**Background**
Children from about six years up like a toy that becomes something else in front of them. We want a radio-controlled toy tank that changes into a standing robot and back, sold with its hand-held remote. It is played with on hard indoor floors, by children who will also twist it by hand while it moves.

**Goals**
- One key on the remote changes the form, either way, within 5 s.
- It holds either form with the power off.
- Forcing a limb or blocking the change must not break the drive.
- It drives at 0.3 m/s or more and turns on the spot in both forms.
- The robot stands at least 1.8 times as tall as the tank, and does not fall over on a 10° slope.
- Lights and sound in the toy.
- Control from 10 m, also from behind furniture.
- At least one hour of driving on a set of cells.

**Constraints**
- The tank fits in 220 mm long, 190 mm wide and 120 mm high. The robot is no taller than 250 mm.
- Toy, remote and cells together weigh no more than 650 g.
- The toy runs on 4.5 V from ordinary dry cells of a standard size. No charger is supplied.
- It meets the toy safety rules, including IEC 62115 for electric toys: cells behind a cover that needs a tool, screws that stay with the cover, and no finger access to moving gears.
- Volume is 200,000 a year.
- Factory cost is no more than 9 US dollars, with the remote and before packing.

The designer's answer:

Directions: y runs backward, z up from the ground, x across. Toy, remote and cells are estimated at 500 g together; to be safe, the toy alone is taken to weigh all of that, 5 N.

**1. Folding a 220 mm robot into a 220 mm tank**

The simplest layout hinges the whole upper body at the hips. With the hinge 42 mm up and the muzzles at 221 mm, the body would reach 179 mm forward when flat. With the base behind it, the tank would be about 250 mm long, and its chest would point at the floor. It loses on length.

Instead, two parallel links of 100 mm carry the chest. The torso is the front link, and a rear link sits 16 mm behind and 16 mm above it. The chest stays level while the links swing 96°, and moves 94 mm forward and 115 mm down. The tank is then about 190 mm long and 98 mm high.

**2. One motor for every limb**

Separate drives for torso, head, arms and guns would each need a motor, a gear train and leads across moving joints. The cost limit rules that out, so plain links take every motion from the lift.

- **Arms:** they stand 17° ahead of plumb and must end nearly level, so they turn 108°. Short acetal links pull them round from a 4 mm steel rod through the torso.
- **Guns:** fixed to the arms, they would point straight down in the tank. Their pivots are then 26 mm up and their muzzles 48 mm away, which is 22 mm below the floor. A second link keeps each gun nearly level.
- **Head:** a link from the rear link tips it 95° forward, so that the barrels point ahead.

**3. Lifting, holding and giving way**

- **Load:** chest, head and arms are estimated at 150 g. 0.15 kg × 9.81 × 0.1 m = 0.15 N m, and the torso adds about 0.02. I rate the lift at 0.25 N m to cover friction.
- **Gearing:** a size 130 motor drives a worm on 30 teeth, then 10:40, 12:48 and 10:30. That is 30 × 4 × 4 × 3 = 1,440:1.
- **Motor torque:** at an assumed 25% efficiency, 0.25 / (1,440 × 0.25) = 0.7 mN m. The same motor type stalls at no less than 0.055 / 28.8 = 1.9 mN m in the wheel drive.
- **Holding:** spur gears alone would need a brake. The worm's lead angle is atan(0.5 / 6) = 4.8°, so it holds while the friction coefficient exceeds 0.083 × cos 20° = 0.08.
- **Giving way:** a worm that holds also breaks when it is forced. A spring-loaded face clutch before the last stage slips at no more than 0.3 N m at the hinge. Everything from the clutch back to the motor is protected.
- **Last stage:** 0.3 N m at 15 mm radius is 20 N on a tooth. It therefore has module 1 and a 5 mm wide sector, while the faster stages have module 0.5.
- **Ends of travel:** moulded stops fix both poses. Two leaf switches close shortly before them, so the clutch need not slip at every change.

**4. Treads that do not run**

Running tracks would need four belts with sprockets, and drag in every turn. The treads are rigid ribs. The rear ones hang 4 mm above the floor, and two hidden 30 mm wheels drive.

- **Gearing:** 10:30, 10:30 and 10:32 give 28.8:1. At 1,600°/s a wheel runs 1,600 / 360 × π × 0.03 = 0.42 m/s.
- **Thrust:** 0.015 N m at 15 mm radius gives 1 N a wheel, or 2 N against a 5 N toy. As a tank, the grip of the tyres limits it to about 1 N.
- **Front support:** as a tank, about two thirds of the weight lies in front. A fixed roller 90 mm ahead of the wheels would resist turning with 3.3 N × 0.2 × 90 mm = 60 N mm. The tyres give about 1.7 N × 0.6 × 37.5 mm = 38 N mm. So the front runs on a castor with 8 mm of trail.
- **Bearings:** at a few newtons, 2 mm steel shafts run in moulded bores. 3 N on 2 × 2.4 mm of ABS is 0.6 N/mm²; its wear has to be tested, and acetal bushes fitted if it fails. Ball bearings would only add cost.

**5. Heavy parts low, few leads across the hinge**

Cells, three motors, main board and loudspeaker all stay in the base, for the slope. Two motors draw about 0.6 A. AAA cells hold around half the charge of AA and leave little margin for an hour, so three AA cells lie across the floor.

Only one pair of thin leads crosses the lift hinge, to four LEDs in the chest. On the main board, power, end switches and lamps each have their own plug size, so no supply lead fits a motor output.

Infrared would fail behind furniture. At 2.4 GHz a quarter-wave aerial is about 31 mm of wire and fits inside.

**6. Pieces made for 200,000 a year**

- **Housings and body:** moulded ABS with 1.6 mm main walls and at least 0.6° of draft on most drawn faces. Where possible, screw slots open along the draw, which saves slides.
- **Wheel gearbox:** two equal halves from one mould.
- **Gears, small links, castor fork and roller:** moulded acetal, which runs on steel with little wear. The worm is nylon, to pair a different plastic with the acetal wheel.
- **Guns:** nylon, because they are slim and must bend rather than snap.
- **Tyres:** TPE, stretched on. **Lenses:** clear polystyrene.
- **Pins and axles:** cold-heading steel, nickel plated. One 3 × 10 mm pin serves in eight places.
- **Cell contacts:** stamped steel strip, nickel plated.
- **Bought:** motors, loudspeaker, switches, plugs, LEDs, gear shafts, clips and screws. All screws are 2.3 mm thread-forming.

**Order of assembly**
1. Lay the lamp leads in the torso and close it over them. Build it into the lift gearbox with the rear link.
2. Build the wheel gearbox with both motors and axles.
3. Fit contacts, castor, switch, foot plate and shins to the chassis.
4. Drop in both gearboxes, fit the board and plug in the leads.
5. Screw on the rear pods, then the deck with its loudspeaker.
6. Build head, lamps and fenders onto the chest frame, and pin the chest to its links.
7. Slide on each arm and drive its shoulder pin home through a hole that the ornament then plugs.
8. Fit the chest shell, which also keeps the gun links in place.
9. Build the remote, fit the cells in both and run several changes of form.

For service, the chest shell and the arm link's clip come off before an arm. The arm's pin is a press fit and has to be pulled out.

**Check against the brief**
- Change within 5 s: to be tested. 96° at 35°/s is 2.7 s unloaded; rising, I estimate 4.2 s.
- Holds its form unpowered: to be tested. Grease must not bring the worm's friction below 0.08.
- Survives forcing: to be tested. The clutch slips at an estimated 0.26 to 0.3 N m, barely above the rated 0.25. A tired spring could slip during a normal lift, so it must be made stiffer and the teeth recalculated. Past the stops the clutch cannot help; the links' strength there has to be worked out.
- Speed: met by calculation on fresh cells, 0.42 m/s against 0.3. At about 3.5 V under the same load it falls to 0.3, so run-down cells have to be tried.
- Turning on the spot: to be tested. The tank form has the least margin, because little weight lies on its tyres.
- Height ratio: met, 221 / 98 is about 2.25, against 1.8.
- 10° slope: to be tested.
- Lights and sound: met, with four LEDs and a 28 mm loudspeaker.
- 10 m range: to be tested. The radio chip's pinout and crystal load must first be checked against its data sheet.
- One hour of driving: to be tested.
- Tank size: met, about 190 × 166 × 98 mm of 220 × 190 × 120. The arms keep their outward lean, so the front tracks stand wider than the rear ones, which measure 103 mm.
- Robot height: met, 221 mm of 250.
- Mass: estimated at 500 g with the remote and cells, to be weighed.
- 4.5 V from standard cells: met, three AA.
- Toy safety: to be tested. The door screws are captive and the gears are shut in, but the slots round the links need a test finger.
- 200,000 a year: served by moulding, heading and stamping; cavities and assembly time are still to be planned.
- Cost: not costed; parts, moulds and assembly must be added up against 9 dollars before release. One lift motor, rigid treads, plain bores and equal gearbox halves serve it.

The three motor plugs and the loudspeaker plug still fit each other's sockets. The final changes of form and a short drive with turns must show up a swap. One could put 4.5² / 8 = 2.5 W into the 0.5 W loudspeaker, which therefore needs a plug size of its own.

design.py (build123d, millimetres) builds the pieces and their assembly, and ends with product, the parts list, where each made piece names the folder of its shop programs. Its other words: bodies: what moves as one, the first standing still; joins: how the copies of a body hold; joints: a tree, each at 0 in the pose drawn; holds_by: the pair that keeps a setting, or hand, or load; loose: taken away before the rest moves; flexible: thin and springy; stops: copies that meet at the end of a range; loops: pins that close a linkage; couples: gears, screws, belts and cables; followers: pushed along until they touch; rolls: how it runs on the floor; cables: drawn only; order: each copy with the way it comes from, and how far; show: about six seconds of the product at work; along: threaded on before the wire is fixed; in_place: wound, tied or threaded where it sits; yearly: how many are made in a year; spec: the ratings, loads, sizes and flows of such a product; drives: what moves each axis. Part 1 of 4:

FILE: design.py
"""A remote-controlled toy tank that rises into a robot, with its remote. The robot faces -y; +x is its left."""
import math
from collections import namedtuple
from functools import cache

from build123d import *


# ---------------------------------------------------------------- mouldings and screws
WALL = 1.6
DRAFT = 0.6  # least draft, degrees
SHUT_OFF = 4  # lean of the windows, notches and steps at which a mould's halves shut on each other
CORNER, ROOT = WALL / 2, 0.5  # radii in the inside corners of walls, and at the roots of ribs and bosses
BOSS, PILOT, CLEAR = 4.6, 1.8, 2.5  # boss, pilot hole and clearance hole for a 2.3 mm thread-forming screw
WELL, WELL_BOSS = 5.2, 7.8  # counterbore for its head, and the boss round that
SCREW_D = 2.3
PIN, PIN_HEAD, PIN_HEAD_H = 3, 5, 1  # pivot pins
PIN_RUN, PIN_GRIP, PIN_PLAY = 3.2, 2.96, 0.1  # holes in which they turn, and into which their knurl is pressed; play under the head
SHORT_PIN, LONG_PIN, KNURL = 10, 34, 5
SHOULDER_PIN, SHOULDER_PIN_L, SHOULDER_HEAD, SHOULDER_HEAD_H = 5, 33, 8, 1.6
PIVOT_BOSS, PIVOT_EYE = 4.8, 5.05  # moulded pivot under a washer-head screw, and the eye on it

# ---------------------------------------------------------------- axes, as (y, z); all run along x
LIFT = (6, 42)
LINK_Y, LINK_Z = -5, 100  # from a link's lower pivot to its upper one
LIFT_RANGE = 96
REAR_OFFSET = 16  # the rear link lies this far behind and above the torso
CHEST = (LIFT[0] + LINK_Y, LIFT[1] + LINK_Z)
REAR_LOW = (LIFT[0] + REAR_OFFSET, LIFT[1] + REAR_OFFSET)
REAR_TOP = (CHEST[0] + REAR_OFFSET, CHEST[1] + REAR_OFFSET)
LINK_L = math.hypot(LINK_Y, LINK_Z)
LEAN = math.degrees(math.atan2(-LINK_Y, LINK_Z))
SHOULDER = (11, 144)  # a plain cross pin, so the arms keep their splay in the tank form
ARM_CRANK = (16, 94)  # the arm link's pivot on the arm
ARM_DRIVE = (2.4, 46)  # and its pivot in the torso, behind the seam and along it
GUN_PIVOT, GUN_CRANK, GUN_ANCHOR = (-7, 97), (-20, 93), (2, 136)
NECK, NECK_CRANK = (44, 178), 12


def along(start, distance, degrees):
    return start[0] + distance * math.cos(math.radians(degrees)), start[1] + distance * math.sin(math.radians(degrees))


def heading(a, b):
    return math.degrees(math.atan2(b[1] - a[1], b[0] - a[0]))


ARM_ANCHOR = along(along(LIFT, ARM_DRIVE[0], LEAN), ARM_DRIVE[1], 90 + LEAN)
HEAD_CRANK = (NECK[0], NECK[1] - NECK_CRANK)
HEAD_ANCHOR = along(REAR_LOW, LINK_L - NECK_CRANK, 90 + LEAN)

# ---------------------------------------------------------------- base
FLOOR = 2  # ground clearance
SEAM = 7  # between chassis and foot plate
BASE_X, BASE_BACK, TYRE_X, TYRE_ROOM = 40.7, 78.3, 33, 1.3  # the rear wall steps back behind each tyre
FOOT_X, FOOT_FRONT, FOOT_DRAFT, NOSE, NOSE_R = 40, -40, 3, (0, -33), 22
PLATEAU, PLATEAU_SCREW, SOLE_SCREW = 29, (0, -10), (24, -27)
SHIN_X, ANKLE, SHIN_SCREW = 24, 25.5, 55
POD_IN, POD_OUT, POD_TAB, POD_SCREWS = 41, 51, 10, [(36, 14.6), (36, 31.5)]
DECK_X, DECK_SEAT, DECK_LOW, DECK_TOP = 47, 45, 63, 83
DECK_POSTS = [(35.5, 5.6, 54), (35.5, 40.2, 63)]  # x, y and the height of the chassis' post
SPEAKER_AT, SWITCH_AT, SWITCH_SEAT = (0, 52), (0, -18), 5.4
CASTOR, TRAIL, CASTOR_ROOM, CASTOR_ROOF, FORK_X, FORK_TOP = (0, -36.5), 8, 13.6, 10.6, 4.7, 8  # the front runs on a swivel castor
SWIVEL_L, SWIVEL_TOP, SWIVEL_HEAD, SWIVEL_HEAD_H, SWIVEL_PLAY = 16, 19.2, 3.6, 1, 0.4  # its steel stem, whose domed head carries the weight
ROLLER_D, ROLLER_W, ROLLER_PIN_HEAD, ROLLER_PIN_HEAD_H = 10, 4.4, 3.4, 0.7
ROLLER = (CASTOR[1] + TRAIL, ROLLER_D / 2)

# bay for AA cells (IEC R6, 14.5 x 50.5 at most); z runs inward from the door's outer face
CELL_D, CELL_L, CELL_PITCH = 14.3, 50.3, 14.8
BAY_X, BAY_AXIS, BAY_ROOF, BAY_EAR, BAY_Y = 28.2, 9.2, 16.7, 35, 24.6
EAR_D, EAR_H, EAR_SEAT, EAR_HOLE = 8.2, 3.6, 2.2, 2
DOOR_SCREW_L, DOOR_NECK, DOOR_NECK_L = 12, 1.7, 7  # the neck slides in the ear's hole and the thread cannot: captive, as IEC 62115 asks
HOOK_X, HOOK_W, HOOK_L, HOOK_H = 31.4, 10, 2.6, 3  # the door's other end hooks behind the floor
DOOR_LAP, DOOR_PLAY = 0.5, 0.2  # the door laps over the bay's wall, in a recess
DOOR_GATE, DOOR_GATE_W, GATE_ROOM = (BAY_EAR + EAR_D / 2, 0), 2, 0.6  # the gate lies on the tip of the door's ear, and the recess is relieved for its vestige
CONTACT_T, CONTACT_W, CONTACT_H, CONTACT_X, TAG_W, TAG_H = 0.5, 10.8, 14.6, 28, 3.2, 4.4
CONTACT_LIP, BARB = 1.3, 0.3  # the lips stand 0.8 before a plate, less than a cell's pip of 1
CELL_SPRING_D, CELL_SPRING_WIRE = 4.6, 0.45
CELL_SPRING_L = 2 * (CONTACT_X - CONTACT_T) - CELL_L

# ---------------------------------------------------------------- wheel drives: 10:30, 10:30, 10:32
MODULE, SHIFT = 0.5, 0.3
PINION_Z, STEP_Z, AXLE_Z = 10, 30, 32
WHEEL, WHEEL_D, WHEEL_W, WHEEL_X, RIM_D, TYRE_BORE = (61, 15), 30, 6, 37.5, 24, 23.4
SECOND = (WHEEL[0], WHEEL[1] + MODULE * (PINION_Z + AXLE_Z) / 2)
FIRST = (WHEEL[0], SECOND[1] + MODULE * (PINION_Z + STEP_Z) / 2)
WHEEL_MOTOR = (WHEEL[0], FIRST[1] + MODULE * (PINION_Z + STEP_Z) / 2)
SHAFT, SHAFT_RUN, SHAFT_GRIP, MOTOR_GRIP = 2, 2.12, 1.97, 1.94  # both grips are on knurls
AXLE_X, AXLE_L, WHEEL_MOTOR_X = 1.4, 39, 13.2
AXLE_GEAR_X = AXLE_X + 0.6  # the axle's end takes the thrust, and keeps the gate on the gear's face off the case's rib
GEAR_W, STEP_PINION_W, FIRST_X, SECOND_X, PINION_X, PINION_W = 2.5, 3.8, 4.7, 1.4, 6.4, 4.8
WHEEL_CASE_X, WHEEL_CASE_DEPTH, WHEEL_CASE_TOP, WHEEL_CASE_SCREW = 32.4, 10.4, 57.4, (23, 26)

# ---------------------------------------------------------------- lift drive: worm 1:30, 10:40, 12:48, 10:30
WORM_D, WORM_L, WORM_WHEEL_Z, MIDDLE_Z, MIDDLE_PINION_Z, CLUTCH_Z = 6, 10.5, 30, 40, 12, 48
SECTOR_MODULE, SECTOR_Z, SECTOR_W, SECTOR_PEG, TONGUE = 1, 30, 5, 14, (3, 5.6)
CLUTCH = along(LIFT, SECTOR_MODULE * (PINION_Z + SECTOR_Z) / 2, -15)
MIDDLE = along(CLUTCH, MODULE * (MIDDLE_PINION_Z + CLUTCH_Z) / 2, 17)
WORM_WHEEL = along(MIDDLE, MODULE * (PINION_Z + MIDDLE_Z) / 2, 128)
WORM_Z = WORM_WHEEL[1] + (MODULE * WORM_WHEEL_Z + WORM_D) / 2
LIFT_MOTOR_Y, CASE_IN, CASE_OUT, LEAD_WINDOW = 40.4, 15.6, 17.2, (14.6, 37.4)
SECTOR_X, CLUTCH_FACE, CLUTCH_GEAR_X, MIDDLE_X, WORM_WHEEL_X = -15.3, -8.1, -6.7, -7, -1.7
LIFT_GEAR_W, CLUTCH_SEAT, CLUTCH_SPRING_D, CLUTCH_SPRING_WIRE = 3, 8, 7.4, 0.8
DOGS, DOG_FLANK, DOG_IN, DOG_OUT = 12, 55, 4.4, 6.6  # pointed face teeth; their flanks' angle to the shaft; the radii of their ring
HOOD_R, REST = 18.1, (17.4, 21.4)  # the guard over the sector; where along the rear link it rests in the tank form
TRIP_R, TRIP_ANGLE, TRIP_D, END_SWITCH_X = 11, -36, 3, -21.4  # a peg on the sector presses a leaf switch at each end of its way
LEAF_BODY, LEAF_PEGS, LEAF_L, LEAF_W, LEAF_T, LEAF_REACH, LEAF_SWING = (8, 4.4, 4), (-2.4, -5.8), 15, 3, 0.15, 12.5, 11
BLADE_L, BLADE_OFFSET, BLADE_SWING = 7, 0.75, 6.2  # the leaf meets the switch's short blade before the stop, and then bends it along
CASE_SCREWS, CASE_FEET, CASE_FOOT_Z = [(42, 26), (31, 69.5)], [(26, 15), (26, 33)], 27
BOARD_T, MAIN_BOARD_AT, MAIN_BOARD_X, MAIN_BOARD_HOLES = 1.2, (26.5, 46), 21.6, [(-14, 3), (19, 3)]
MAIN_BOARD_RESTS = [(-18, -10.2), (9, -10.2), (1.4, 8.4), (13, 22.8)]  # behind its plugs

# ---------------------------------------------------------------- torso and rear link: origin at the lower pivot, z along the link
TORSO_FRONT, TORSO_BACK, KNUCKLE_R, STEM_X, REACTOR = 4, 7, 7, 10, (0, 60)
TORSO_SCREWS = [(0, 26), (15, 70), (-15, 70)]
LUG_IN, LUG_OUT, FORK_IN, FORK_OUT, FLANK_X = 27.5, 32.8, 16.5, 22.2, 25.4
LINK_FRONT, LINK_BACK, LINK_RIB, LINK_WEB = 3.2, 4.4, 1.8, 2  # the rear link's ribbed section

# ---------------------------------------------------------------- chest and head
FRAME_IN, FRAME_OUT, BULKHEAD, FRAME_TOP, WELL_X, BRACKET_X, SLEEVE_X, SLEEVE_D = 33.1, 35.2, 5, 171, 16, 45.5, 48.3, 10.4
SHELL_BACK, SHELL_TOP, LAMP_FOOT = -4.2, 174, 159.6
CHIN_SCREW, CHIN_SEAT, FENDER_SCREWS = (13.5, 137.4), -7.2, [(28.9, 12), (28.9, 26)]
GRILLE_LENS, GRILLE_AT, GRILLE_SLOPE = (20, 18.4, 2), (11.6, -7, 162.2), 0.27  # width, height, corner; its middle; lean of the face
LAMP_LENS, LAMP_AT, LAMP_SLOPE = (15.4, 9.6, 3.4), (37.8, -13.8, 167), 0.37
LIGHT_BOARD_Y, LIGHT_BOARD_Z, LIGHT_BOARD_HOLE = 3.2, 164, (22, 0)
TIE_AT, TIE_BUNDLE, LAMP_WINDOW = (0, 6, 142), 3.7, (0, 150.6)  # holds the lamp leads to the bulkhead, under their window
LEDS = [(-LAMP_AT[0], 2), (-GRILLE_AT[0], -2), (GRILLE_AT[0], -2), (LAMP_AT[0], 2)]
HEAD_X, HEAD_BACK, HEAD_SCREWS = 11.5, 7, [9, 25]  # the head's origin is its hinge
BARREL_X, BARREL_LEAN, BARREL_FOOT, BARREL_L = 6.8, 24, (13.5, -7), 52.5
HEAD_LINK_X, LINK_T = 22.5, 2.4

# ---------------------------------------------------------------- arms: x from the tread toward the hull side, y from the tip to the shoulder, z outward
ARM_TIP, ARM_ROLL, ARM_PITCH, POD_W, TREAD, TREAD_PITCH = (64, -34.4, 75), 11, 17, 10.5, 1.6, 5.4
IDLER, HULL_FACE, SPOT_FACE = (21, 90), -4.5, 0.3
SCREW_SEAT = (WALL - SPOT_FACE) * math.cos(math.radians(ARM_ROLL))
POD_BOSSES, HULL_BOSSES, ORNAMENT_PEGS = [(10, 10), (28, 62), (18, 97)], [(50, 14), (47, 73)], [(10, 20), (9, 60), IDLER]
GUN_X, GUN_T, GUN_RISE, GUN_LINK_X, SHOULDER_SEAT, PUNCH_HOLE = 54, 3.5, 14, 45.8, 68.2, 3.6
KEEPER_X, KEEPER_T, KEEPER_END = GUN_LINK_X + LINK_T + 0.3, 1.3, GUN_ANCHOR[0] + 2.5  # a tab of the chest shell keeps the gun link's peg in its hole
ARM_PIN, ARM_PIN_L, ARM_PIN_SEAT, ARM_LINK_X, ARM_LINK_T = 4, 105, 17, 46.5, 4  # one rod through the torso carries both arm links
CLIP_X, CLIP_GROOVE, CLIP_D, CLIP_T = 50.6, 3.2, 7, 0.6  # DIN 6799, size 3.2

# ---------------------------------------------------------------- remote: x across, y to its back, z up
REMOTE_AT, REMOTE_TURN = (94, -49, 0), -66
PAD, PAD_R, PAD_BAR, PAD_FACE, FIELD_FACE, KEY_PROUD, KEY_TRAVEL = (29, 60), 12.8, 5, -13, -11.5, 1.5, 0.25
SIDE_KEY, SIDE_KEY_TURN, CENTRE_KEY, PAD_KEY = (11.2, 40.5), 20, (0, 34), 7.5
REMOTE_BACK, REMOTE_HUMP, REMOTE_SCREWS, REMOTE_BOARD_Y, REMOTE_BOARD_HOLE = 14, 19.2, [(42, 18), (19, 81.2)], -2.4, (7, 70)
TACT_H, KEY_PLAY = 4.3, 0.35  # the play keeps a key from pressing its switch by itself
KEY_FOOT = REMOTE_BOARD_Y - BOARD_T - TACT_H

# ---------------------------------------------------------------- bought units
MOTOR_D, MOTOR_FLATS, MOTOR_L, MOTOR_CAP, MOTOR_TABS, MOTOR_SHAFT_L, MOTOR_BOSS, MOTOR_BOSS_H = 20.1, 15.1, 25, 5, 3, 9, 6.1, 1.6  # size 130
SPEAKER_D, SPEAKER_H, SPEAKER_RIM, SPEAKER_GASKET, SPEAKER_TRAY, SPEAKER_FLOOR, SPEAKER_CUP = 28, 5, 2, 0.6, 2.6, 22, 13.5
SWITCH_L, SWITCH_W, SWITCH_H, SWITCH_TRAVEL, SWITCH_PINS = 12.7, 6.9, 8, 4, 4.7
TIE_W, TIE_T, TIE_HEAD = 2.5, 1, (5, 4.7, 3.6)
Series = namedtuple("Series", "pitch margin thick offset plug socket mated hole")  # width beyond the poles, thickness and its offset from the pins, three heights, and the board's holes
PH, SIDE_SOCKET_L = Series(2, 1.9, 4.5, 0.55, 6.85, 6, 8, 0.75), 7.6  # JST PH
ZH = Series(1.5, 1.5, 3.5, 0.45, 5, 4.5, 5.6, 0.73)  # JST ZH
PLUG_GRIP = 0.04
PLUG_WAY = (6.8, 5.4, 0.6)  # a window that lets a plug of two poles through


# ================================================================ features
def station(axis, at):
    """The sketch plane square to an axis: it shows (y, z) across x, (x, z) across y and (x, y) across z."""
    return {"x": Plane.YZ.offset(at), "y": Plane.XZ.offset(-at), "z": Plane.XY.offset(at)}[axis]


def sketch(plane, outline):
    """A closed outline of corners (u, v) or (u, v, radius)."""
    with BuildSketch(plane) as drawn:
        Polygon(*[corner[:2] for corner in outline], align=None)
        for u, v, radius in [corner for corner in outline if len(corner) > 2]:
            fillet(drawn.vertices().sort_by_distance((u, v, 0))[0], radius)
    return drawn.sketch


def drawn_out(face, axis, start, end, taper):
    """Extrudes a sketch from start to end; its sides lean in by taper degrees."""
    way = Vector(*[(end > start) * 2 - 1 if a == axis else 0 for a in "xyz"])
    solid = extrude(face, abs(end - start), dir=way, mode=Mode.PRIVATE).solid()
    if not taper:
        return solid
    sides = [f for f in solid.faces() if abs(f.normal_at().dot(way)) < 0.5]
    return solid.draft(sides, Plane(station(axis, start).origin, z_dir=way), taper)


def pad(axis, outline, start, end, taper=DRAFT):
    return drawn_out(sketch(station(axis, start), outline), axis, start, end, taper)


def bar(axis, u0, u1, v0, v1, start, end, taper=DRAFT):
    return pad(axis, [(u0, v0), (u1, v0), (u1, v1), (u0, v1)], start, end, taper)


def post(axis, at, diameter, start, end, taper=DRAFT):
    plane = station(axis, start)
    way = [(end > start) * 2 - 1 if a == axis else 0 for a in "xyz"]
    base, length = Plane(plane.from_local_coords(tuple(at)), x_dir=plane.x_dir, z_dir=way), abs(end - start)
    if not taper:
        return Solid.make_cylinder(diameter / 2, length, base)
    return Solid.make_cone(diameter / 2, diameter / 2 - length * math.tan(math.radians(taper)), length, base)


def hole(axis, at, diameter, start, end):
    return post(axis, at, diameter, start, end, 0)


def pilot(axis, at, mouth, floor):
    """The drafted hole for a thread-forming screw."""
    return post(axis, at, PILOT + 0.06, mouth, floor)


def through(axis, outline):
    """An outline drawn right through the work, to trim a pad to its profile."""
    return pad(axis, outline, -250, 250, 0)


def turned(plane, outline):
    """Revolves (radius, height) corners about the plane's z axis."""
    section = sketch(Plane(plane.origin, x_dir=plane.x_dir, z_dir=-plane.y_dir), outline)
    return revolve(section, Axis(plane.origin, plane.z_dir), mode=Mode.PRIVATE).solid()


def common(a, b):
    return a.intersect(b).solids()[0]


def creases(solid, inside):
    """The edges at which the surface bends by more than 30 degrees: its inside corners, or else its ridges."""
    normals = {}
    for face in solid.faces():
        for edge in face.edges():
            normals.setdefault(edge, []).append(face.normal_at(edge @ 0.5))
    return ShapeList(edge for edge, n in normals.items() if n[0].get_angle(n[-1]) > 30 and solid.is_inside(edge @ 0.5 + (n[0] - n[-1]) * 0.02) == inside)


def round_corners(piece, longer=0, **spans):
    """Rounds the inside corners of the piece in work that are longer than a given length; spans of x, y or z choose them by their middles."""
    corners = creases(piece.solid(), True).filter_by(lambda edge: edge.length > longer)
    for axis, span in spans.items():
        corners = corners.filter_by_position(getattr(Axis, axis.upper()), *span)
    fillet(corners, CORNER)


def eased(room, axis, mouth, radius=CORNER):
    """A room with its corners rounded; the edges of its mouth stay sharp."""
    return room.fillet(radius, creases(room, False).filter_by(lambda edge: abs(station(axis, mouth).to_local_coords(edge @ 0.5).Z) > 0.001))


def rooted(rib, axis, level, radius=ROOT):
    """A rib, wall or boss with a fillet round its root, where it rises from a floor at that level."""
    floor = station(axis, level)
    way = math.copysign(1, getattr(rib.center(), axis.upper()) - level)
    slab = bar(axis, -250, 250, -250, 250, level, level - 50 * way, 0)
    standing = rib.fuse(slab).solid()
    root = standing.faces().filter_by(floor).sort_by_distance(floor.origin + floor.x_dir * 240)[0].inner_wires().edges()
    return standing.fillet(radius, root).cut(slab).solid()


def cut(*tools):
    add(list(tools), mode=Mode.SUBTRACT)


def join(*solids):
    add(list(solids))


def pair(*solids):
    """Each solid with its mirror image across x = 0."""
    return [copy for solid in solids for copy in (solid, solid.mirror(Plane.YZ))]


def sides(*points):
    return [(side * p[0], *p[1:]) for p in points for side in (1, -1)]


def whole(half):
    """The symmetric outline of which this is the +x half."""
    return [*half, *[(-p[0], *p[1:]) for p in reversed(half)]]


def inset(outline, gap):
    """The outline moved inward by gap."""
    ring = list(zip(outline[-1:] + outline[:-1], outline, outline[1:] + outline[:1]))
    turn = math.copysign(1, sum(b[0] * c[1] - c[0] * b[1] for _, b, c in ring))
    moved = []
    for a, b, c in ring:
        (p, q), (r, s) = along((0, 0), turn, heading(a, b) + 90), along((0, 0), turn, heading(b, c) + 90)
        mitre, convex = gap / (1 + p * r + q * s), math.copysign(1, turn * (p * s - q * r))
        moved.append((b[0] + (p + r) * mitre, b[1] + (q + s) * mitre, *[radius - convex * gap for radius in b[2:] if radius - convex * gap > 0.3]))
    return moved


def laid(outline, at, degrees=0):
    """The outline turned about its origin and moved to at."""
    return [(*along(along(at, p[0], degrees), p[1], degrees + 90), *p[2:]) for p in outline]


def oblong(width, height, corner=0, at=(0, 0), degrees=0):
    return laid([(u * width / 2, v * height / 2, *[corner] * (corner > 0)) for u, v in ((-1, -1), (1, -1), (1, 1), (-1, 1))], at, degrees)


def stroke(a, b, width):
    return oblong(math.dist(a, b), width, 0, ((a[0] + b[0]) / 2, (a[1] + b[1]) / 2), heading(a, b))


def arc_band(axis, at, inner, outer, first, last, start, end):
    """A curved wall about a point, between two angles."""
    fan = [at, *[along(at, 2 * outer, first + (last - first) * k / 4) for k in range(5)]]
    return common(post(axis, at, 2 * outer, start, end).cut(post(axis, at, 2 * inner, start, end, -DRAFT)), pad(axis, fan, start, end))


def hexagon(at, radius, degrees=0):
    return [along(at, radius, degrees + 60 * k) for k in range(6)]


def relief(outline, face, height, axis="z"):
    """A low pad along the draw on a sloping face, given as a plane."""
    way = Vector(*[a == axis for a in "xyz"])
    flat = station(axis, 0)
    corners = [face.to_local_coords(p - way * (p - face.origin).dot(face.z_dir) / way.dot(face.z_dir)) for p in (flat.from_local_coords(c[:2]) for c in outline)]
    root = sketch(face, [(p.X, p.Y, *c[2:]) for p, c in zip(corners, outline)])
    way *= math.copysign(1, way.dot(face.z_dir) * height)
    return extrude(root.moved(Location(way * -0.3)), abs(height) + 0.3, dir=way, mode=Mode.PRIVATE).solid()


def slope(a, b):
    """The plane through two (y, z) points that holds the x direction; it faces left of the way from a to b."""
    return Plane((0, *a), x_dir=(1, 0, 0), z_dir=(0, *along((0, 0), 1, heading(a, b) + 90)))


def treads(axis, outline, pitch, height, start, end):
    """Track ribs along an outline, all but its closing edge; each laps over the side as a tooth."""
    edges = sketch(Plane.XY, outline).edges()
    closing = edges.sort_by_distance(((outline[0][0] + outline[-1][0]) / 2, (outline[0][1] + outline[-1][1]) / 2, 0))[0]
    path, middle = Wire([e for e in edges if not e.is_same(closing)]), Face(Wire(edges)).center()
    count, ribs = round((path.length - 3) / pitch), []
    for k in range(count + 1):
        place = (1.5 + k * (path.length - 3) / count) / path.length
        at, way = path.position_at(place), path.tangent_at(place)
        turn = heading((0, 0), (way.X, way.Y)) + 180 * (way.cross(at - middle).Z < 0)
        ribs.append(pad(axis, laid([(-1.2, -1.45), (1.2, -1.45), (0.7, height), (-0.7, height)], (at.X, at.Y), turn), start, end))
    return ribs


def teeth(module, count, shift, start, end, backlash=0.12):
    """An involute spur gear about z, 20 degrees, with a tooth on +x."""
    pitch = module * count / 2
    base, root, tip = pitch * math.cos(math.radians(20)), pitch + module * (shift - 1.25), pitch + module * (shift + (0.8 if shift > 0 else 1))
    roll = lambda r: math.degrees(math.tan(a := math.acos(min(base / r, 1))) - a)
    half = lambda r: math.degrees(module * (math.pi / 2 + 2 * shift * math.tan(math.radians(20)) - backlash) / (2 * pitch)) + roll(pitch) - roll(r)
    low = base if base - root > 0.3 * module else root
    flank, edges = (low, (low + tip) / 2, tip), []
    for k in range(count):
        point = lambda r, side, k=k: along((0, 0), r, 360 * k / count + side * half(r))
        edges += [Edge.make_three_point_arc(*[point(r, -1) for r in flank]), Edge.make_line(point(tip, -1), point(tip, 1)),
                  Edge.make_three_point_arc(*[point(r, 1) for r in reversed(flank)]), Edge.make_line(point(root, 1), point(root, -1, k + 1))]
        edges += [Edge.make_line(point(root, side), point(low, side)) for side in (-1, 1) if low > root]
    return drawn_out(Face(Wire(edges)).moved(Pos(0, 0, start)), "z", start, end, 0)


def mirrored(piece):
    with BuildPart() as other:
        add(mirror(piece, about=Plane.YZ, mode=Mode.PRIVATE))
    return other.part


# ================================================================ cell bay, door and contacts
def bay_width(cells):
    return cells * CELL_PITCH / 2 + 0.2


def cell_rows(cells):
    return [(k - (cells - 1) / 2) * CELL_PITCH for k in range(cells)]


def contact_places(cells):
    """End of the bay, y and cells covered, for each plate; the first cell's plus points to +x."""
    rows = cell_rows(cells)
    return [(-1, rows[0], 1), (1 if cells % 2 else -1, rows[-1], 1), *[(1 - 2 * (k % 2), rows[k] + CELL_PITCH / 2, 2) for k in range(cells - 1)]]


def bay_block(cells):
    return bar("z", -BAY_X - WALL, BAY_X + WALL, -bay_width(cells) - WALL, bay_width(cells) + WALL, 1, BAY_ROOF + WALL)


def hook_window():
    return bar("z", -HOOK_X - 0.1, 1 - BAY_X, -HOOK_W / 2 - 0.5, HOOK_W / 2 + 0.5, 0, HOOK_H + 0.7, SHUT_OFF)


def add_bay(place, cells):
    """Sinks a cell bay, with its door recess and contact slots, into its block on the piece in work."""
    y, plates = bay_width(cells), contact_places(cells)
    ear, neck, tip = (BAY_EAR, 0), EAR_SEAT + DOOR_NECK_L, EAR_SEAT + DOOR_SCREW_L
    room, recess = bar("z", -BAY_X, BAY_X, -y, y, 0, BAY_ROOF), DOOR_LAP + DOOR_PLAY
    join(*[place * s for s in (post("z", ear, EAR_D + 3, 1, EAR_H + WALL), bar("z", BAY_X + 1, BAY_EAR, -5.4, 5.4, 1, EAR_H + WALL), post("z", ear, BOSS + 0.6, EAR_H, tip + 2))])
    cut(*[place * s for s in (room.fillet(CORNER, room.edges().filter_by(Axis.X).group_by(Axis.Z)[-1]), bar("z", -BAY_X - recess, BAY_X + recess, -y - recess, y + recess, 0, WALL, 0),
                              pad("z", oblong(2 * (DOOR_PLAY + GATE_ROOM), 2 * DOOR_GATE_W, 0, DOOR_GATE), 0, WALL, 0), bar("z", 0, BAY_EAR, -3.2, 3.2, 0, WALL, 0), hook_window(),
                              post("z", ear, EAR_D + 0.4, 0, EAR_H), post("z", ear, CLEAR + 0.2, EAR_H, neck), pilot("z", ear, neck, tip + 0.8))])
    lips, slots = [], []
    for end, at, span in plates:
        edge = (CONTACT_W + (span - 1) * CELL_PITCH) / 2
        lips += [bar("z", end * (CONTACT_X - CONTACT_LIP), end * (BAY_X + 0.6), at + s * (edge - 1), at + s * (edge + 2.6), BAY_ROOF + 0.2, 7) for s in (1, -1)]
        slots.append(bar("z", end * (CONTACT_X - CONTACT_T - 0.1), end * (CONTACT_X + 0.02), at - edge - 0.1, at + edge + 0.1, BAY_ROOF, 6, -DRAFT))
        slots += [bar("z", end * (CONTACT_X - 1.2), end * (CONTACT_X + 0.02), at - 1.9, at + 1.9, BAY_ROOF, BAY_ROOF + 2, 0)] * (span == 1)
    join(*[place * s for s in lips])
    cut(*[place * s for s in slots])


def cell_door(cells):
    hook = [(1 - BAY_X, 0), (1.4 - HOOK_X, 0), (0.3 - HOOK_X, WALL + 0.1), (-HOOK_X - HOOK_L, WALL + 0.1), (-HOOK_X - HOOK_L, HOOK_H), (-BAY_X - 1, HOOK_H), (-BAY_X - 0.4, WALL), (1 - BAY_X, WALL)]
    with BuildPart() as door:
        join(pad("z", oblong(2 * (BAY_X + DOOR_LAP), 2 * (bay_width(cells) + DOOR_LAP), 0.6), 0, WALL, 0), bar("z", 0, BAY_EAR, -3, 3, 0, WALL, 0),
             post("z", (BAY_EAR, 0), EAR_D, 0, EAR_H), pad("y", hook, -HOOK_W / 2, HOOK_W / 2, 0))
        cut(hole("z", (BAY_EAR, 0), WELL, 0, EAR_SEAT), hole("z", (BAY_EAR, 0), EAR_HOLE, 0, EAR_H))
        cut(*[bar("z", x - 0.6, x + 0.6, -7, 7, 0, 0.4, 0) for x in (-6, -3, 0, 3, 6)])  # thumb grip
    return door.part


def make_cell_door():
    return cell_door(3)


def make_remote_door():
    return cell_door(2)


def barbed_edge(width):
    """The +x edge of a contact plate; its barb bites into the side of the slot."""
    return [(width / 2, -CONTACT_H / 2, 1), (width / 2, 1), (width / 2 + BARB, 1.3), (width / 2 + BARB, 1.9), (width / 2, 3.6), (width / 2, CONTACT_H / 2, 1)]


BRIDGE_OUTLINE = whole(barbed_edge(CONTACT_W + CELL_PITCH))
END_OUTLINE = whole([*barbed_edge(CONTACT_W), (TAG_W / 2, CONTACT_H / 2, 0.3), (TAG_W / 2, CONTACT_H / 2 + TAG_H, 0.6)])
TAG_HOLE, TAG_HOLE_AT = 1, (0, CONTACT_H / 2 + TAG_H - TAG_W / 2)


def make_bridge_contact():
    with BuildPart() as plate:
        extrude(sketch(Plane.XY, BRIDGE_OUTLINE), CONTACT_T)
    return plate.part


def make_end_contact():
    with BuildPart() as plate:
        extrude(sketch(Plane.XY, END_OUTLINE), CONTACT_T)
        cut(hole("z", TAG_HOLE_AT, TAG_HOLE, 0, CONTACT_T))  # takes the lead
    return plate.part


def coil(outer, wire, length):
    with BuildPart() as spring:
        with BuildSketch():
            Circle(outer / 2)
            Circle(outer / 2 - wire, mode=Mode.SUBTRACT)
        extrude(amount=length)
    return spring.part


def make_cell_spring():
    return coil(CELL_SPRING_D, CELL_SPRING_WIRE, CELL_SPRING_L)


# ================================================================ base
ROBOT_BAY = Pos(0, BAY_Y, FLOOR)


def make_chassis():
    top, castor = FLOOR + WALL, Plane((*CASTOR, 0))
    tray = whole([(37, FOOT_FRONT + 1, 1), (37, 1)])
    rear, arch = BASE_BACK - 2.1, BASE_BACK + TYRE_ROOM
    rear_wall = whole([(TYRE_X - 1.5, rear), (TYRE_X, rear + TYRE_ROOM), (BASE_X, rear + TYRE_ROOM), (BASE_X, arch), (TYRE_X - 0.8, arch), (TYRE_X - 2.3, BASE_BACK)])
    room, roof, bearing = CASTOR_ROOM, CASTOR_ROOF, (FORK_TOP + SWIVEL_PLAY, SWIVEL_TOP - SWIVEL_PLAY)
    with BuildPart() as chassis:
        join(pad("z", tray, FLOOR, SEAM), post("z", NOSE, 2 * NOSE_R - 0.4, FLOOR, SEAM))
        cut(pad("z", inset(whole([(37, FOOT_FRONT + 1), (37, 5)]), WALL), top, SEAM, -DRAFT), post("z", NOSE, 2 * (NOSE_R - WALL) - 0.4, top, SEAM, -DRAFT))
        # floor with its wheel notches, the front and rear walls, the cell bay, and ribs before and behind the wheel case
        join(pad("z", whole([(BASE_X, 0), (BASE_X, 49.5), (34.1, 49.5), (34.1, 72.5), (BASE_X, 72.5), (BASE_X, BASE_BACK)]), FLOOR, top),
             *pair(bar("z", CASE_OUT + 0.3, BASE_X, 0, 2.4, FLOOR, DECK_LOW - WALL - 0.1)), pad("z", rear_wall, FLOOR, DECK_SEAT), ROBOT_BAY * bay_block(3))
        join(*pair(bar("z", 19, 20.4, 48, WHEEL[0] - WHEEL_CASE_DEPTH - 0.05, top - 1, 19), bar("z", 19, 20.6, WHEEL[0] + WHEEL_CASE_DEPTH + 0.05, BASE_BACK - 1, top - 1, 24)))
        round_corners(chassis, y=(FOOT_FRONT, 1), z=(top, SEAM - 1))
        round_corners(chassis, y=(2, WHEEL[0] - WHEEL_CASE_DEPTH - 0.5), z=(top, CASE_FOOT_Z))
        round_corners(chassis, y=(WHEEL[0] + WHEEL_CASE_DEPTH + 0.5, BASE_BACK), z=(top, 15))
        add_bay(ROBOT_BAY, 3)
        cut(*pair(bar("z", SHIN_X - CLEAR / 2, SHIN_X + CLEAR / 2, -1, 4, SHIN_SCREW - 1.3, DECK_LOW, -DRAFT)))
        # posts for the deck, the foot plate, the pods and the lift case
        join(*[rooted(boss, "z", top) for boss in (*[post("z", (x, y), WELL_BOSS + 0.021 * (z - FLOOR), FLOOR, z) for x, y, z in sides(*DECK_POSTS)], post("z", PLATEAU_SCREW, 6.4, FLOOR, 18),
                                                   *[post("z", at, WELL_BOSS, FLOOR, SEAM) for at in sides(SOLE_SCREW)], *[post("z", at, BOSS, FLOOR, POD_TAB) for at in sides(*POD_SCREWS)])],
             post("z", PLATEAU_SCREW, BOSS, 17, PLATEAU - 3.6), *[rooted(post("z", at, BOSS, FLOOR + BAY_ROOF + 1, CASE_FOOT_Z), "z", top + BAY_ROOF) for at in sides(*CASE_FEET)])
        cut(*[post("z", (x, y), WELL, z - 2, FLOOR, -DRAFT) for x, y, z in sides(*DECK_POSTS)], *[hole("z", (x, y), CLEAR, z - 3, z) for x, y, z in sides(*DECK_POSTS)],
            post("z", PLATEAU_SCREW, 3.4, FLOOR, 16), pilot("z", PLATEAU_SCREW, PLATEAU - 3.6, 18),
            *[hole("z", at, d, FLOOR, z) for at in sides(SOLE_SCREW) for d, z in ((WELL, SEAM - 2), (CLEAR, SEAM))],
            *[pilot("z", at, POD_TAB, top - 0.2) for at in sides(*POD_SCREWS)], *[pilot("z", at, CASE_FOOT_Z, 20.2) for at in sides(*CASE_FEET)])
        # cradle of the wheel case, switch pocket, and dome of the castor, whose roof takes the roller under overload
        join(*pair(bar("z", WHEEL_CASE_X + 0.1, 34, 54, 68, top - 1, 9)),
             rooted(turned(castor, [(0, top - 1), (room + WALL, top - 1), (room + 1.5, 8), (room - 2.6, roof + 1.5), (2.9, roof + 1.5, CORNER), (2.8, bearing[1]), (0, bearing[1])]), "z", top, CORNER),
             rooted(pad("z", oblong(SWITCH_L + 3, SWITCH_W + 4.6, 0, SWITCH_AT), top - 1, 11), "z", top))
        cut(turned(castor, [(0, FLOOR), (room + 0.1, FLOOR), (room, 7.4, 2 * CORNER), (room - 3.2, roof, 2 * CORNER), (2.7, roof, ROOT), (2.6, bearing[0]), (0, bearing[0])]), hole("z", CASTOR, SHAFT_RUN, *bearing),
            pad("z", oblong(SWITCH_L + 0.1, SWITCH_W + 0.1, 0, SWITCH_AT), SWITCH_SEAT, 12, -DRAFT), pad("z", oblong(9, 4, 0, SWITCH_AT), SWITCH_SEAT, FLOOR, -20))
    return chassis.part


TOE, RAMP, CREST = ((-37, 15), (-23, 18)), ((-41.5, 21), (-18.6, PLATEAU)), ((-53.4, 14.4), (-42.5, 19))


def foot_body(gap):
    """The foot plate's outside, or with a gap the room in it."""
    back = 4 if gap else -0.1
    plate = whole([(FOOT_X, FOOT_FRONT, 1), (FOOT_X, back)])
    foot = [(SHIN_X - 7.5, -38.6), (SHIN_X + 7.5, -38.6), (SHIN_X + 8.5, back), (SHIN_X - 8.5, back)]
    heel = [(back - (z - SEAM) * math.tan(math.radians(FOOT_DRAFT)), z) for z in (ANKLE, 0)]  # leans as the plate's edge does, for the mould shuts on it
    foot_side = [(-45, 0), (-40.6, 11), *TOE, (-19.5, 21.4), (-14, 22), (-13.4, ANKLE), *heel]
    ramp = whole([(4, -54.2), (10.5, -51.8), (13.6, -38), (15, back - 4)])
    ramp_side = [(-58, 0), (-56, 12), *CREST, *RAMP, (10, PLATEAU), (10, 0)]
    return [pad("z", inset(plate, gap), SEAM, 11 - gap, FOOT_DRAFT), post("z", NOSE, 2 * (NOSE_R - gap), SEAM, 13 - gap, FOOT_DRAFT),
            *pair(common(pad("z", inset(foot, gap), SEAM, ANKLE + 1, 2), through("x", inset(foot_side, gap)))),
            common(pad("z", inset(ramp, gap), SEAM, PLATEAU + 1, 8), through("x", inset(ramp_side, gap)))]


def make_foot_plate():
    with BuildPart() as foot:
        join(*foot_body(0))
        join(relief(whole([(3.4, -52.4), (8.6, -50.4), (10, -43.2)]), slope(*CREST), 0.5))  # crest plate
        join(relief(oblong(5, 4.7, 2.3, (0, -31.6)), slope(*RAMP), 0.7), *pair(relief([(8.2, -40), (9.6, -40), (10.6, -20), (9.2, -20)], slope(*RAMP), 0.6)))
        instep = whole([(2.2, -33), (2.2, -36.6), (5.4, -36.6), (6.2, -24), (3.6, -24), (2.6, -29)])
        join(*pair(relief(laid(instep, (SHIN_X, 0)), slope(*TOE), 0.6)))
        join(*pair(post("z", (36, -27), 2, 10.5, 11.6, 15), relief([(10.3, -40), (11.3, -40), (11.7, -22), (11, -22)], slope(*RAMP), 0.4)))  # studs and edge strips
        cut(*[eased(room, "z", SEAM) for room in foot_body(WALL)])
        # thrust pad of the castor, screw bosses, and ribs that hold the switch down
        join(post("z", CASTOR, 4, 21.9, SWIVEL_TOP + SWIVEL_HEAD_H), post("z", PLATEAU_SCREW, WELL_BOSS, PLATEAU - 0.5, PLATEAU - 3.6), *[post("z", at, BOSS + 0.2, 16.3, SEAM) for at in sides(SOLE_SCREW)],
             *pair(bar("z", 1.7, 3.1, SWITCH_AT[1] - 2.6, SWITCH_AT[1] + 1.4, PLATEAU - 1.2, SWITCH_SEAT + SWITCH_H + 0.15)))
        cut(hole("z", PLATEAU_SCREW, WELL, PLATEAU - 2, PLATEAU), hole("z", PLATEAU_SCREW, CLEAR, 20, PLATEAU), *[pilot("z", at, SEAM, 14) for at in sides(SOLE_SCREW)])
    return foot.part


def make_shin():
    """Origin at the ankle, in the middle of the back."""
    outline, side = whole([(8, 0), (8, 32), (7.2, 42), (4, 49.5)]), [(4, -4), (-11, -4), (-11, 30), (-12.4, 33), (-12.4, 41), (-7, 53), (4, 53)]
    shell = lambda gap: common(pad("y", inset(outline, gap), 0, -14, 4), through("x", inset(side, gap)))
    with BuildPart() as shin:
        join(shell(0), pad("y", whole([(5.6, 1), (5.6, 4.6)]), -10.5, -12.6, 35), *pair(bar("y", 3, 5.2, 8, 17, -10.5, -11.6, 0)),
             *[pad("y", stroke((x - 0.7, 21.5), (x + 0.7, 28), 1.7), -10.5, -11.6, 0) for x in (-3.4, 0, 3.4)],
             *[pad("y", [(-3.8, z + 1), (0, z - 0.6), (3.8, z + 1), (3.8, z + 2.6), (0, z + 1), (-3.8, z + 2.6)], -12, -13, 0) for z in (34.4, 37.8)],
             relief(whole([(2.6, 42), (1.6, 47)]), slope((-12.4, 41), (-7, 53)), 0.6, "y"))
        cut(eased(shell(WALL), "y", 0))
        join(post("y", (0, SHIN_SCREW - ANKLE), BOSS, -10, 0))
        cut(pilot("y", (0, SHIN_SCREW - ANKLE), 0, -9))
    return shin.part


@cache
def make_left_rear_pod():
    track = [(0, 5.4), (54, 5.4, 22), (77, 20, 12), (77, 43.2, 12), (0, 43.2)]
    wheel, face = (55, 27), POD_OUT - 0.4
    with BuildPart() as pod:
        join(pad("x", track, POD_IN, face), *treads("x", track, 4.6, 1.4, POD_IN, POD_OUT))
        join(post("x", wheel, 19, face - 0.2, POD_OUT + 0.5, 15), pad("x", [(1.5, 11), (38, 11), (45, 20), (42.6, 22), (36.6, 14.6), (1.5, 14.6)], face - 0.2, POD_OUT + 0.7, 0),
             pad("x", [(1.5, 16), (35.6, 16), (41.6, 24), (41.6, 31), (30, 32), (27, 24), (23, 24), (21, 32), (1.5, 32)], face - 0.2, POD_OUT + 0.2, 0),
             pad("x", [(43.5, 32.4), (39, 37.6), (28, 37.6), (29, 33.2)], face - 0.2, POD_OUT + 0.7, 0),
             pad("x", [(21, 33.2), (20, 37), (6, 37), (3, 33.2)], face - 0.2, POD_OUT + 0.7, 0))
        cut(eased(pad("x", inset(track, WALL), POD_IN, face - WALL), "x", POD_IN), hole("x", (wheel[0] + 4, wheel[1] + 3), 6, face, POD_OUT + 1),
            *[pad("x", stroke(a, b, 1), face + 0.1, POD_OUT + 1, 0) for a, b in (((20, 27), (15.6, 23)), ((7.6, 33), (9.4, 37.4)))])  # with panel lines
        join(*[rooted(tab, "x", face - WALL, CORNER) for x, y in POD_SCREWS for tab in (
            bar("x", y - 4.1, y + 4.1, POD_TAB - 0.13, POD_TAB + 2.13, face - 1, x - 3.2),
            *[bar("x", y + s * 2.4, y + s * 3.9, POD_TAB + 1, POD_TAB + 7, face - 1, x - 2) for s in (1, -1)])])  # ribbed screw tabs
        cut(*[bar("x", y - CLEAR / 2, y + CLEAR / 2, POD_TAB - 1, POD_TAB + 3, x + 1.3, x - 4, -DRAFT) for x, y in POD_SCREWS])
    return pod.part


def make_right_rear_pod():
    return mirrored(make_left_rear_pod())


DECK_SIDE = [(-5, 30), (-5, DECK_LOW), (17, DECK_LOW), (31, DECK_TOP), (68, DECK_TOP), (79, 70.5), (79, 30)]


def deck_mouth():
    """The room under the front of the deck's roof, which opens between leaning edges for the chassis' wall, and blunts the lip at the end of the links' slot."""
    room = common(bar("z", -BASE_X - 0.9, BASE_X + 0.9, -2, 31, DECK_SEAT, DECK_TOP, SHUT_OFF), through("x", inset(DECK_SIDE, WALL)))
    return room.fuse(bar("z", -CASE_OUT - 0.8, CASE_OUT + 0.8, 25, 30, 70, 76.4, SHUT_OFF)).solid()


def make_deck():
    plan = whole([(DECK_X, 0.6, 2), (DECK_X, 77.6, 3)])
    shell = lambda gap: common(pad("z", inset(plan, gap), DECK_SEAT, DECK_TOP + 1, 1), through("x", inset(DECK_SIDE, gap)))
    roof = DECK_TOP - WALL
    with BuildPart() as deck:
        join(shell(0), pad("z", whole([(DECK_X + 1.4, 0.5, 2), (DECK_X + 1.4, 77.8, 3)]), DECK_SEAT, DECK_SEAT + 2.6, 2))  # with the mudguard
        join(*pair(pad("x", [(48.5, 49.5, 1), (67, 49.5, 1), (67, 65, 1), (52, 65, 2), (48.5, 60, 2)], DECK_X - 1, DECK_X + 0.5, 0),
                   bar("x", 71, 73, 49.5, 73, DECK_X - 1, DECK_X + 0.2, 0), pad("x", [(52, 69), (67, 69), (65, 78), (55, 78)], DECK_X - 1, DECK_X + 0.1, 0)))  # hatches
        cut(eased(shell(WALL), "z", DECK_SEAT), *pair(*[bar("x", y, y + 6.4, 51.5, 62, DECK_X, DECK_X + 1, 0) for y in (51.4, 59)]))
        # open in front for the chassis' wall, slotted for the links
        cut(deck_mouth(), bar("z", -CASE_OUT - 0.6, CASE_OUT + 0.6, -1, 27, DECK_LOW - 3, DECK_TOP, -DRAFT))
        join(*[rooted(post("z", (x, y), BOSS + 0.2, top - 1, z), "z", top - WALL) for x, y, z in sides(*DECK_POSTS) for top in [DECK_LOW if y < 17 else DECK_TOP]],
             *pair(rooted(bar("z", 21, 22.6, 56, 66, roof + 0.5, WHEEL_CASE_TOP + 0.03), "z", roof)), rooted(post("z", SPEAKER_AT, SPEAKER_D + 2.8, roof + 0.5, roof - 2.4), "z", roof),
             rooted(bar("z", -CASE_OUT, CASE_OUT, 32.6, 33.8, roof + 0.5, 74), "z", roof),  # keeps the slack of the leads out of the slot
             *pair(*[bar("z", 24, 41, y, y + 1.4, roof + 1, DECK_TOP + 0.7, 0) for y in range(48, 66, 3)]))
        cut(*[pilot("z", (x, y), z, (DECK_LOW if y < 17 else DECK_TOP) - WALL) for x, y, z in sides(*DECK_POSTS)],
            hole("z", SPEAKER_AT, SPEAKER_D + 0.3, roof - 1, roof - 3), hole("z", SPEAKER_AT, SPEAKER_D - 2 * SPEAKER_RIM, roof, roof - 3),
            *[pad("z", oblong(1.8, length, 0.8, (x, SPEAKER_AT[1])), roof, DECK_TOP, 0) for x, length in [(0, 22), *sides((4, 20), (8, 14))]])
    return deck.part


def make_roller():
    with BuildPart() as roller:
        half = [(SHAFT / 2 + 0.1, ROLLER_W / 2), (2.3, ROLLER_W / 2), (2.4, 0.9), (3.3, 0.9), (3.4, ROLLER_W / 2 - 0.2), (ROLLER_D / 2 - 0.5, ROLLER_W / 2 - 0.2)]
        join(turned(Plane.XY, [*half, (ROLLER_D / 2, 0), *[(r, -z) for r, z in reversed(half)]]))
    return roller.part


def make_castor_fork():
    """Origin on the floor, under the swivel; the roller trails toward +y."""
    axle, gap, low = (TRAIL, ROLLER_D / 2), ROLLER_W / 2 + 0.3, FLOOR + 0.1
    with BuildPart() as fork:
        join(pad("z", whole([(1.6, -2.6, 1.5), (FORK_X, 2.4, 3), (FORK_X, TRAIL + 2.6)]), FORK_TOP, low))
        cut(bar("z", -gap, gap, TRAIL - ROLLER_D / 2 - 0.4, 2 * TRAIL, FORK_TOP, low, -DRAFT), hole("x", axle, SHAFT_RUN, 0, FORK_X), hole("x", axle, SHAFT_GRIP, 0, -FORK_X),
            hole("z", (0, 0), SHAFT_GRIP, SWIVEL_TOP - SWIVEL_L, FORK_TOP))
    return fork.part


def make_castor_stem():
    """Origin under the head."""
    r, head = SHAFT / 2, SWIVEL_HEAD / 2
    with BuildPart() as stem:
        join(turned(Plane.XY, [(0, SWIVEL_HEAD_H), (0.4, SWIVEL_HEAD_H), (head, SWIVEL_HEAD_H / 2), (head, 0), (r, 0), (r, 0.5 - SWIVEL_L), (r - 0.3, -SWIVEL_L), (0, -SWIVEL_L)]))
    return stem.part


# ================================================================ wheel drives
MOTOR_SHELF, MOTOR_END = WHEEL_MOTOR[1] - MOTOR_D / 2 - 0.1, WHEEL_MOTOR_X + MOTOR_L + 0.2


def tab_notches():
    """Open notches in the ends of the wheel case, for the motors' terminals."""
    return pair(bar("y", MOTOR_END - 1, MOTOR_END + 3, MOTOR_SHELF + 1.5, MOTOR_SHELF + MOTOR_D - 1.3, 0, 3.3, SHUT_OFF))

def make_wheel_case():
    """One of two equal halves: the parting is y = 0, x and z are the robot's."""
    depth, wall_x, shelf = WHEEL_CASE_DEPTH, WHEEL_MOTOR_X - 1.8, MOTOR_SHELF
    end, room, (sx, sz) = MOTOR_END, WHEEL_CASE_DEPTH - 1.5, WHEEL_CASE_SCREW
    with BuildPart() as case:
        join(pad("y", whole([(WHEEL_CASE_X, FLOOR + WALL), (WHEEL_CASE_X, shelf - WALL), (end + WALL, shelf - WALL), (end + WALL, WHEEL_CASE_TOP), (wall_x, WHEEL_CASE_TOP), (wall_x, 51)]), 0, depth))
        cut(bar("y", -wall_x, wall_x, 5.2, 49.4, 0, room),
            *pair(bar("y", wall_x + 3, WHEEL_CASE_X - 2.4, 5.2, shelf - WALL, 0, room), bar("y", WHEEL_MOTOR_X, end, shelf, shelf + MOTOR_D + 0.2, 0, room)))
        join(bar("y", -1.2, 1.2, 5, 39, room + 0.5, 0), post("y", (sx, sz), BOSS, room + 0.5, 0), post("y", (-sx, sz), WELL_BOSS, room + 0.5, 0))
        round_corners(case)
        join(*pair(*[bar("y", x, x + 1.2, shelf - 0.5, shelf + MOTOR_D + 0.7, room + 0.5, MOTOR_FLATS / 2 + 0.05, 0) for x in (17, 29)]))
        cut(*tab_notches(), pilot("y", (sx, sz), 0, 8), post("y", (-sx, sz), WELL, 2, depth, -DRAFT), hole("y", (-sx, sz), CLEAR, 0, 3),
            *[hole("x", (0, z), SHAFT + 0.04, -13.2, 13.2) for z in (FIRST[1], SECOND[1])], hole("x", (0, WHEEL_MOTOR[1]), MOTOR_BOSS + 0.1, -14, 14),
            *pair(hole("x", (0, WHEEL[1]), SHAFT_RUN, 5, 40)))
    return case.part


def make_motor_pinion():
    with BuildPart() as pinion:
        join(teeth(MODULE, PINION_Z, SHIFT, 0, PINION_W))
        cut(hole("z", (0, 0), MOTOR_GRIP, 0, PINION_W))
    return pinion.part


def make_step_gear():
    top = STEP_PINION_W + GEAR_W
    with BuildPart() as gear:
        join(teeth(MODULE, PINION_Z, SHIFT, 0, STEP_PINION_W), teeth(MODULE, STEP_Z, -SHIFT, STEP_PINION_W, top))
        cut(hole("z", (0, 0), SHAFT_RUN, 0, top), turned(Plane.XY, [(2.3, top), (2.6, top - 1), (5.2, top - 1), (5.5, top)]))
    return gear.part


def make_axle_gear():
    with BuildPart() as gear:
        join(teeth(MODULE, AXLE_Z, -SHIFT, 0, GEAR_W), post("z", (0, 0), 4.4, GEAR_W, WHEEL_MOTOR_X - 2 - AXLE_GEAR_X))
        cut(hole("z", (0, 0), SHAFT_GRIP, 0, 12), turned(Plane.XY, [(2.4, 0), (2.7, 1), (5.6, 1), (5.9, 0)]))
    return gear.part


def make_axle():
    with BuildPart() as axle:
        Cylinder(SHAFT / 2, AXLE_L, align=(Align.CENTER, Align.CENTER, Align.MIN))
        chamfer(axle.edges().filter_by(GeomType.CIRCLE), 0.2)
    return axle.part


def make_wheel():
    rim, side = RIM_D / 2, WHEEL_W / 2
    half = [(SHAFT_GRIP / 2, side), (2.5, side), (2.7, 0.8), (rim - 1.7, 0.8), (rim - 1.5, side), (rim, side)]
    with BuildPart() as wheel:
        join(turned(Plane.XY, [*half, *[(r, -z) for r, z in reversed(half)]]), post("z", (0, 0), 4.6, -side + 0.5, WHEEL_CASE_X + 0.3 - WHEEL_X))
        cut(hole("z", (0, 0), SHAFT_GRIP, -8, 8))
    return wheel.part


def make_tyre():
    with BuildPart() as tyre:
        join(turned(Plane.XY, [(TYRE_BORE / 2, -WHEEL_W / 2), (WHEEL_D / 2, -WHEEL_W / 2, 1.2), (WHEEL_D / 2, WHEEL_W / 2, 1.2), (TYRE_BORE / 2, WHEEL_W / 2)]))
    return tyre.part


# ================================================================ lift drive
MIDDLE_GEAR_X = 3.5
MIDDLE_END, WORM_WHEEL_END = MIDDLE_GEAR_X + LIFT_GEAR_W, MIDDLE_GEAR_X + LIFT_GEAR_W + 0.7
TRIP = [along(LIFT, TRIP_R, TRIP_ANGLE + turn) for turn in (0, LIFT_RANGE)]  # the sector's peg, in the robot form and in the tank form
LEAF_ROOTS = [along(along(at, way * (TRIP_D + LEAF_T) / 2, 90 - way * LEAF_SWING), LEAF_REACH, -way * LEAF_SWING) for at, way in zip(TRIP, (-1, 1))]
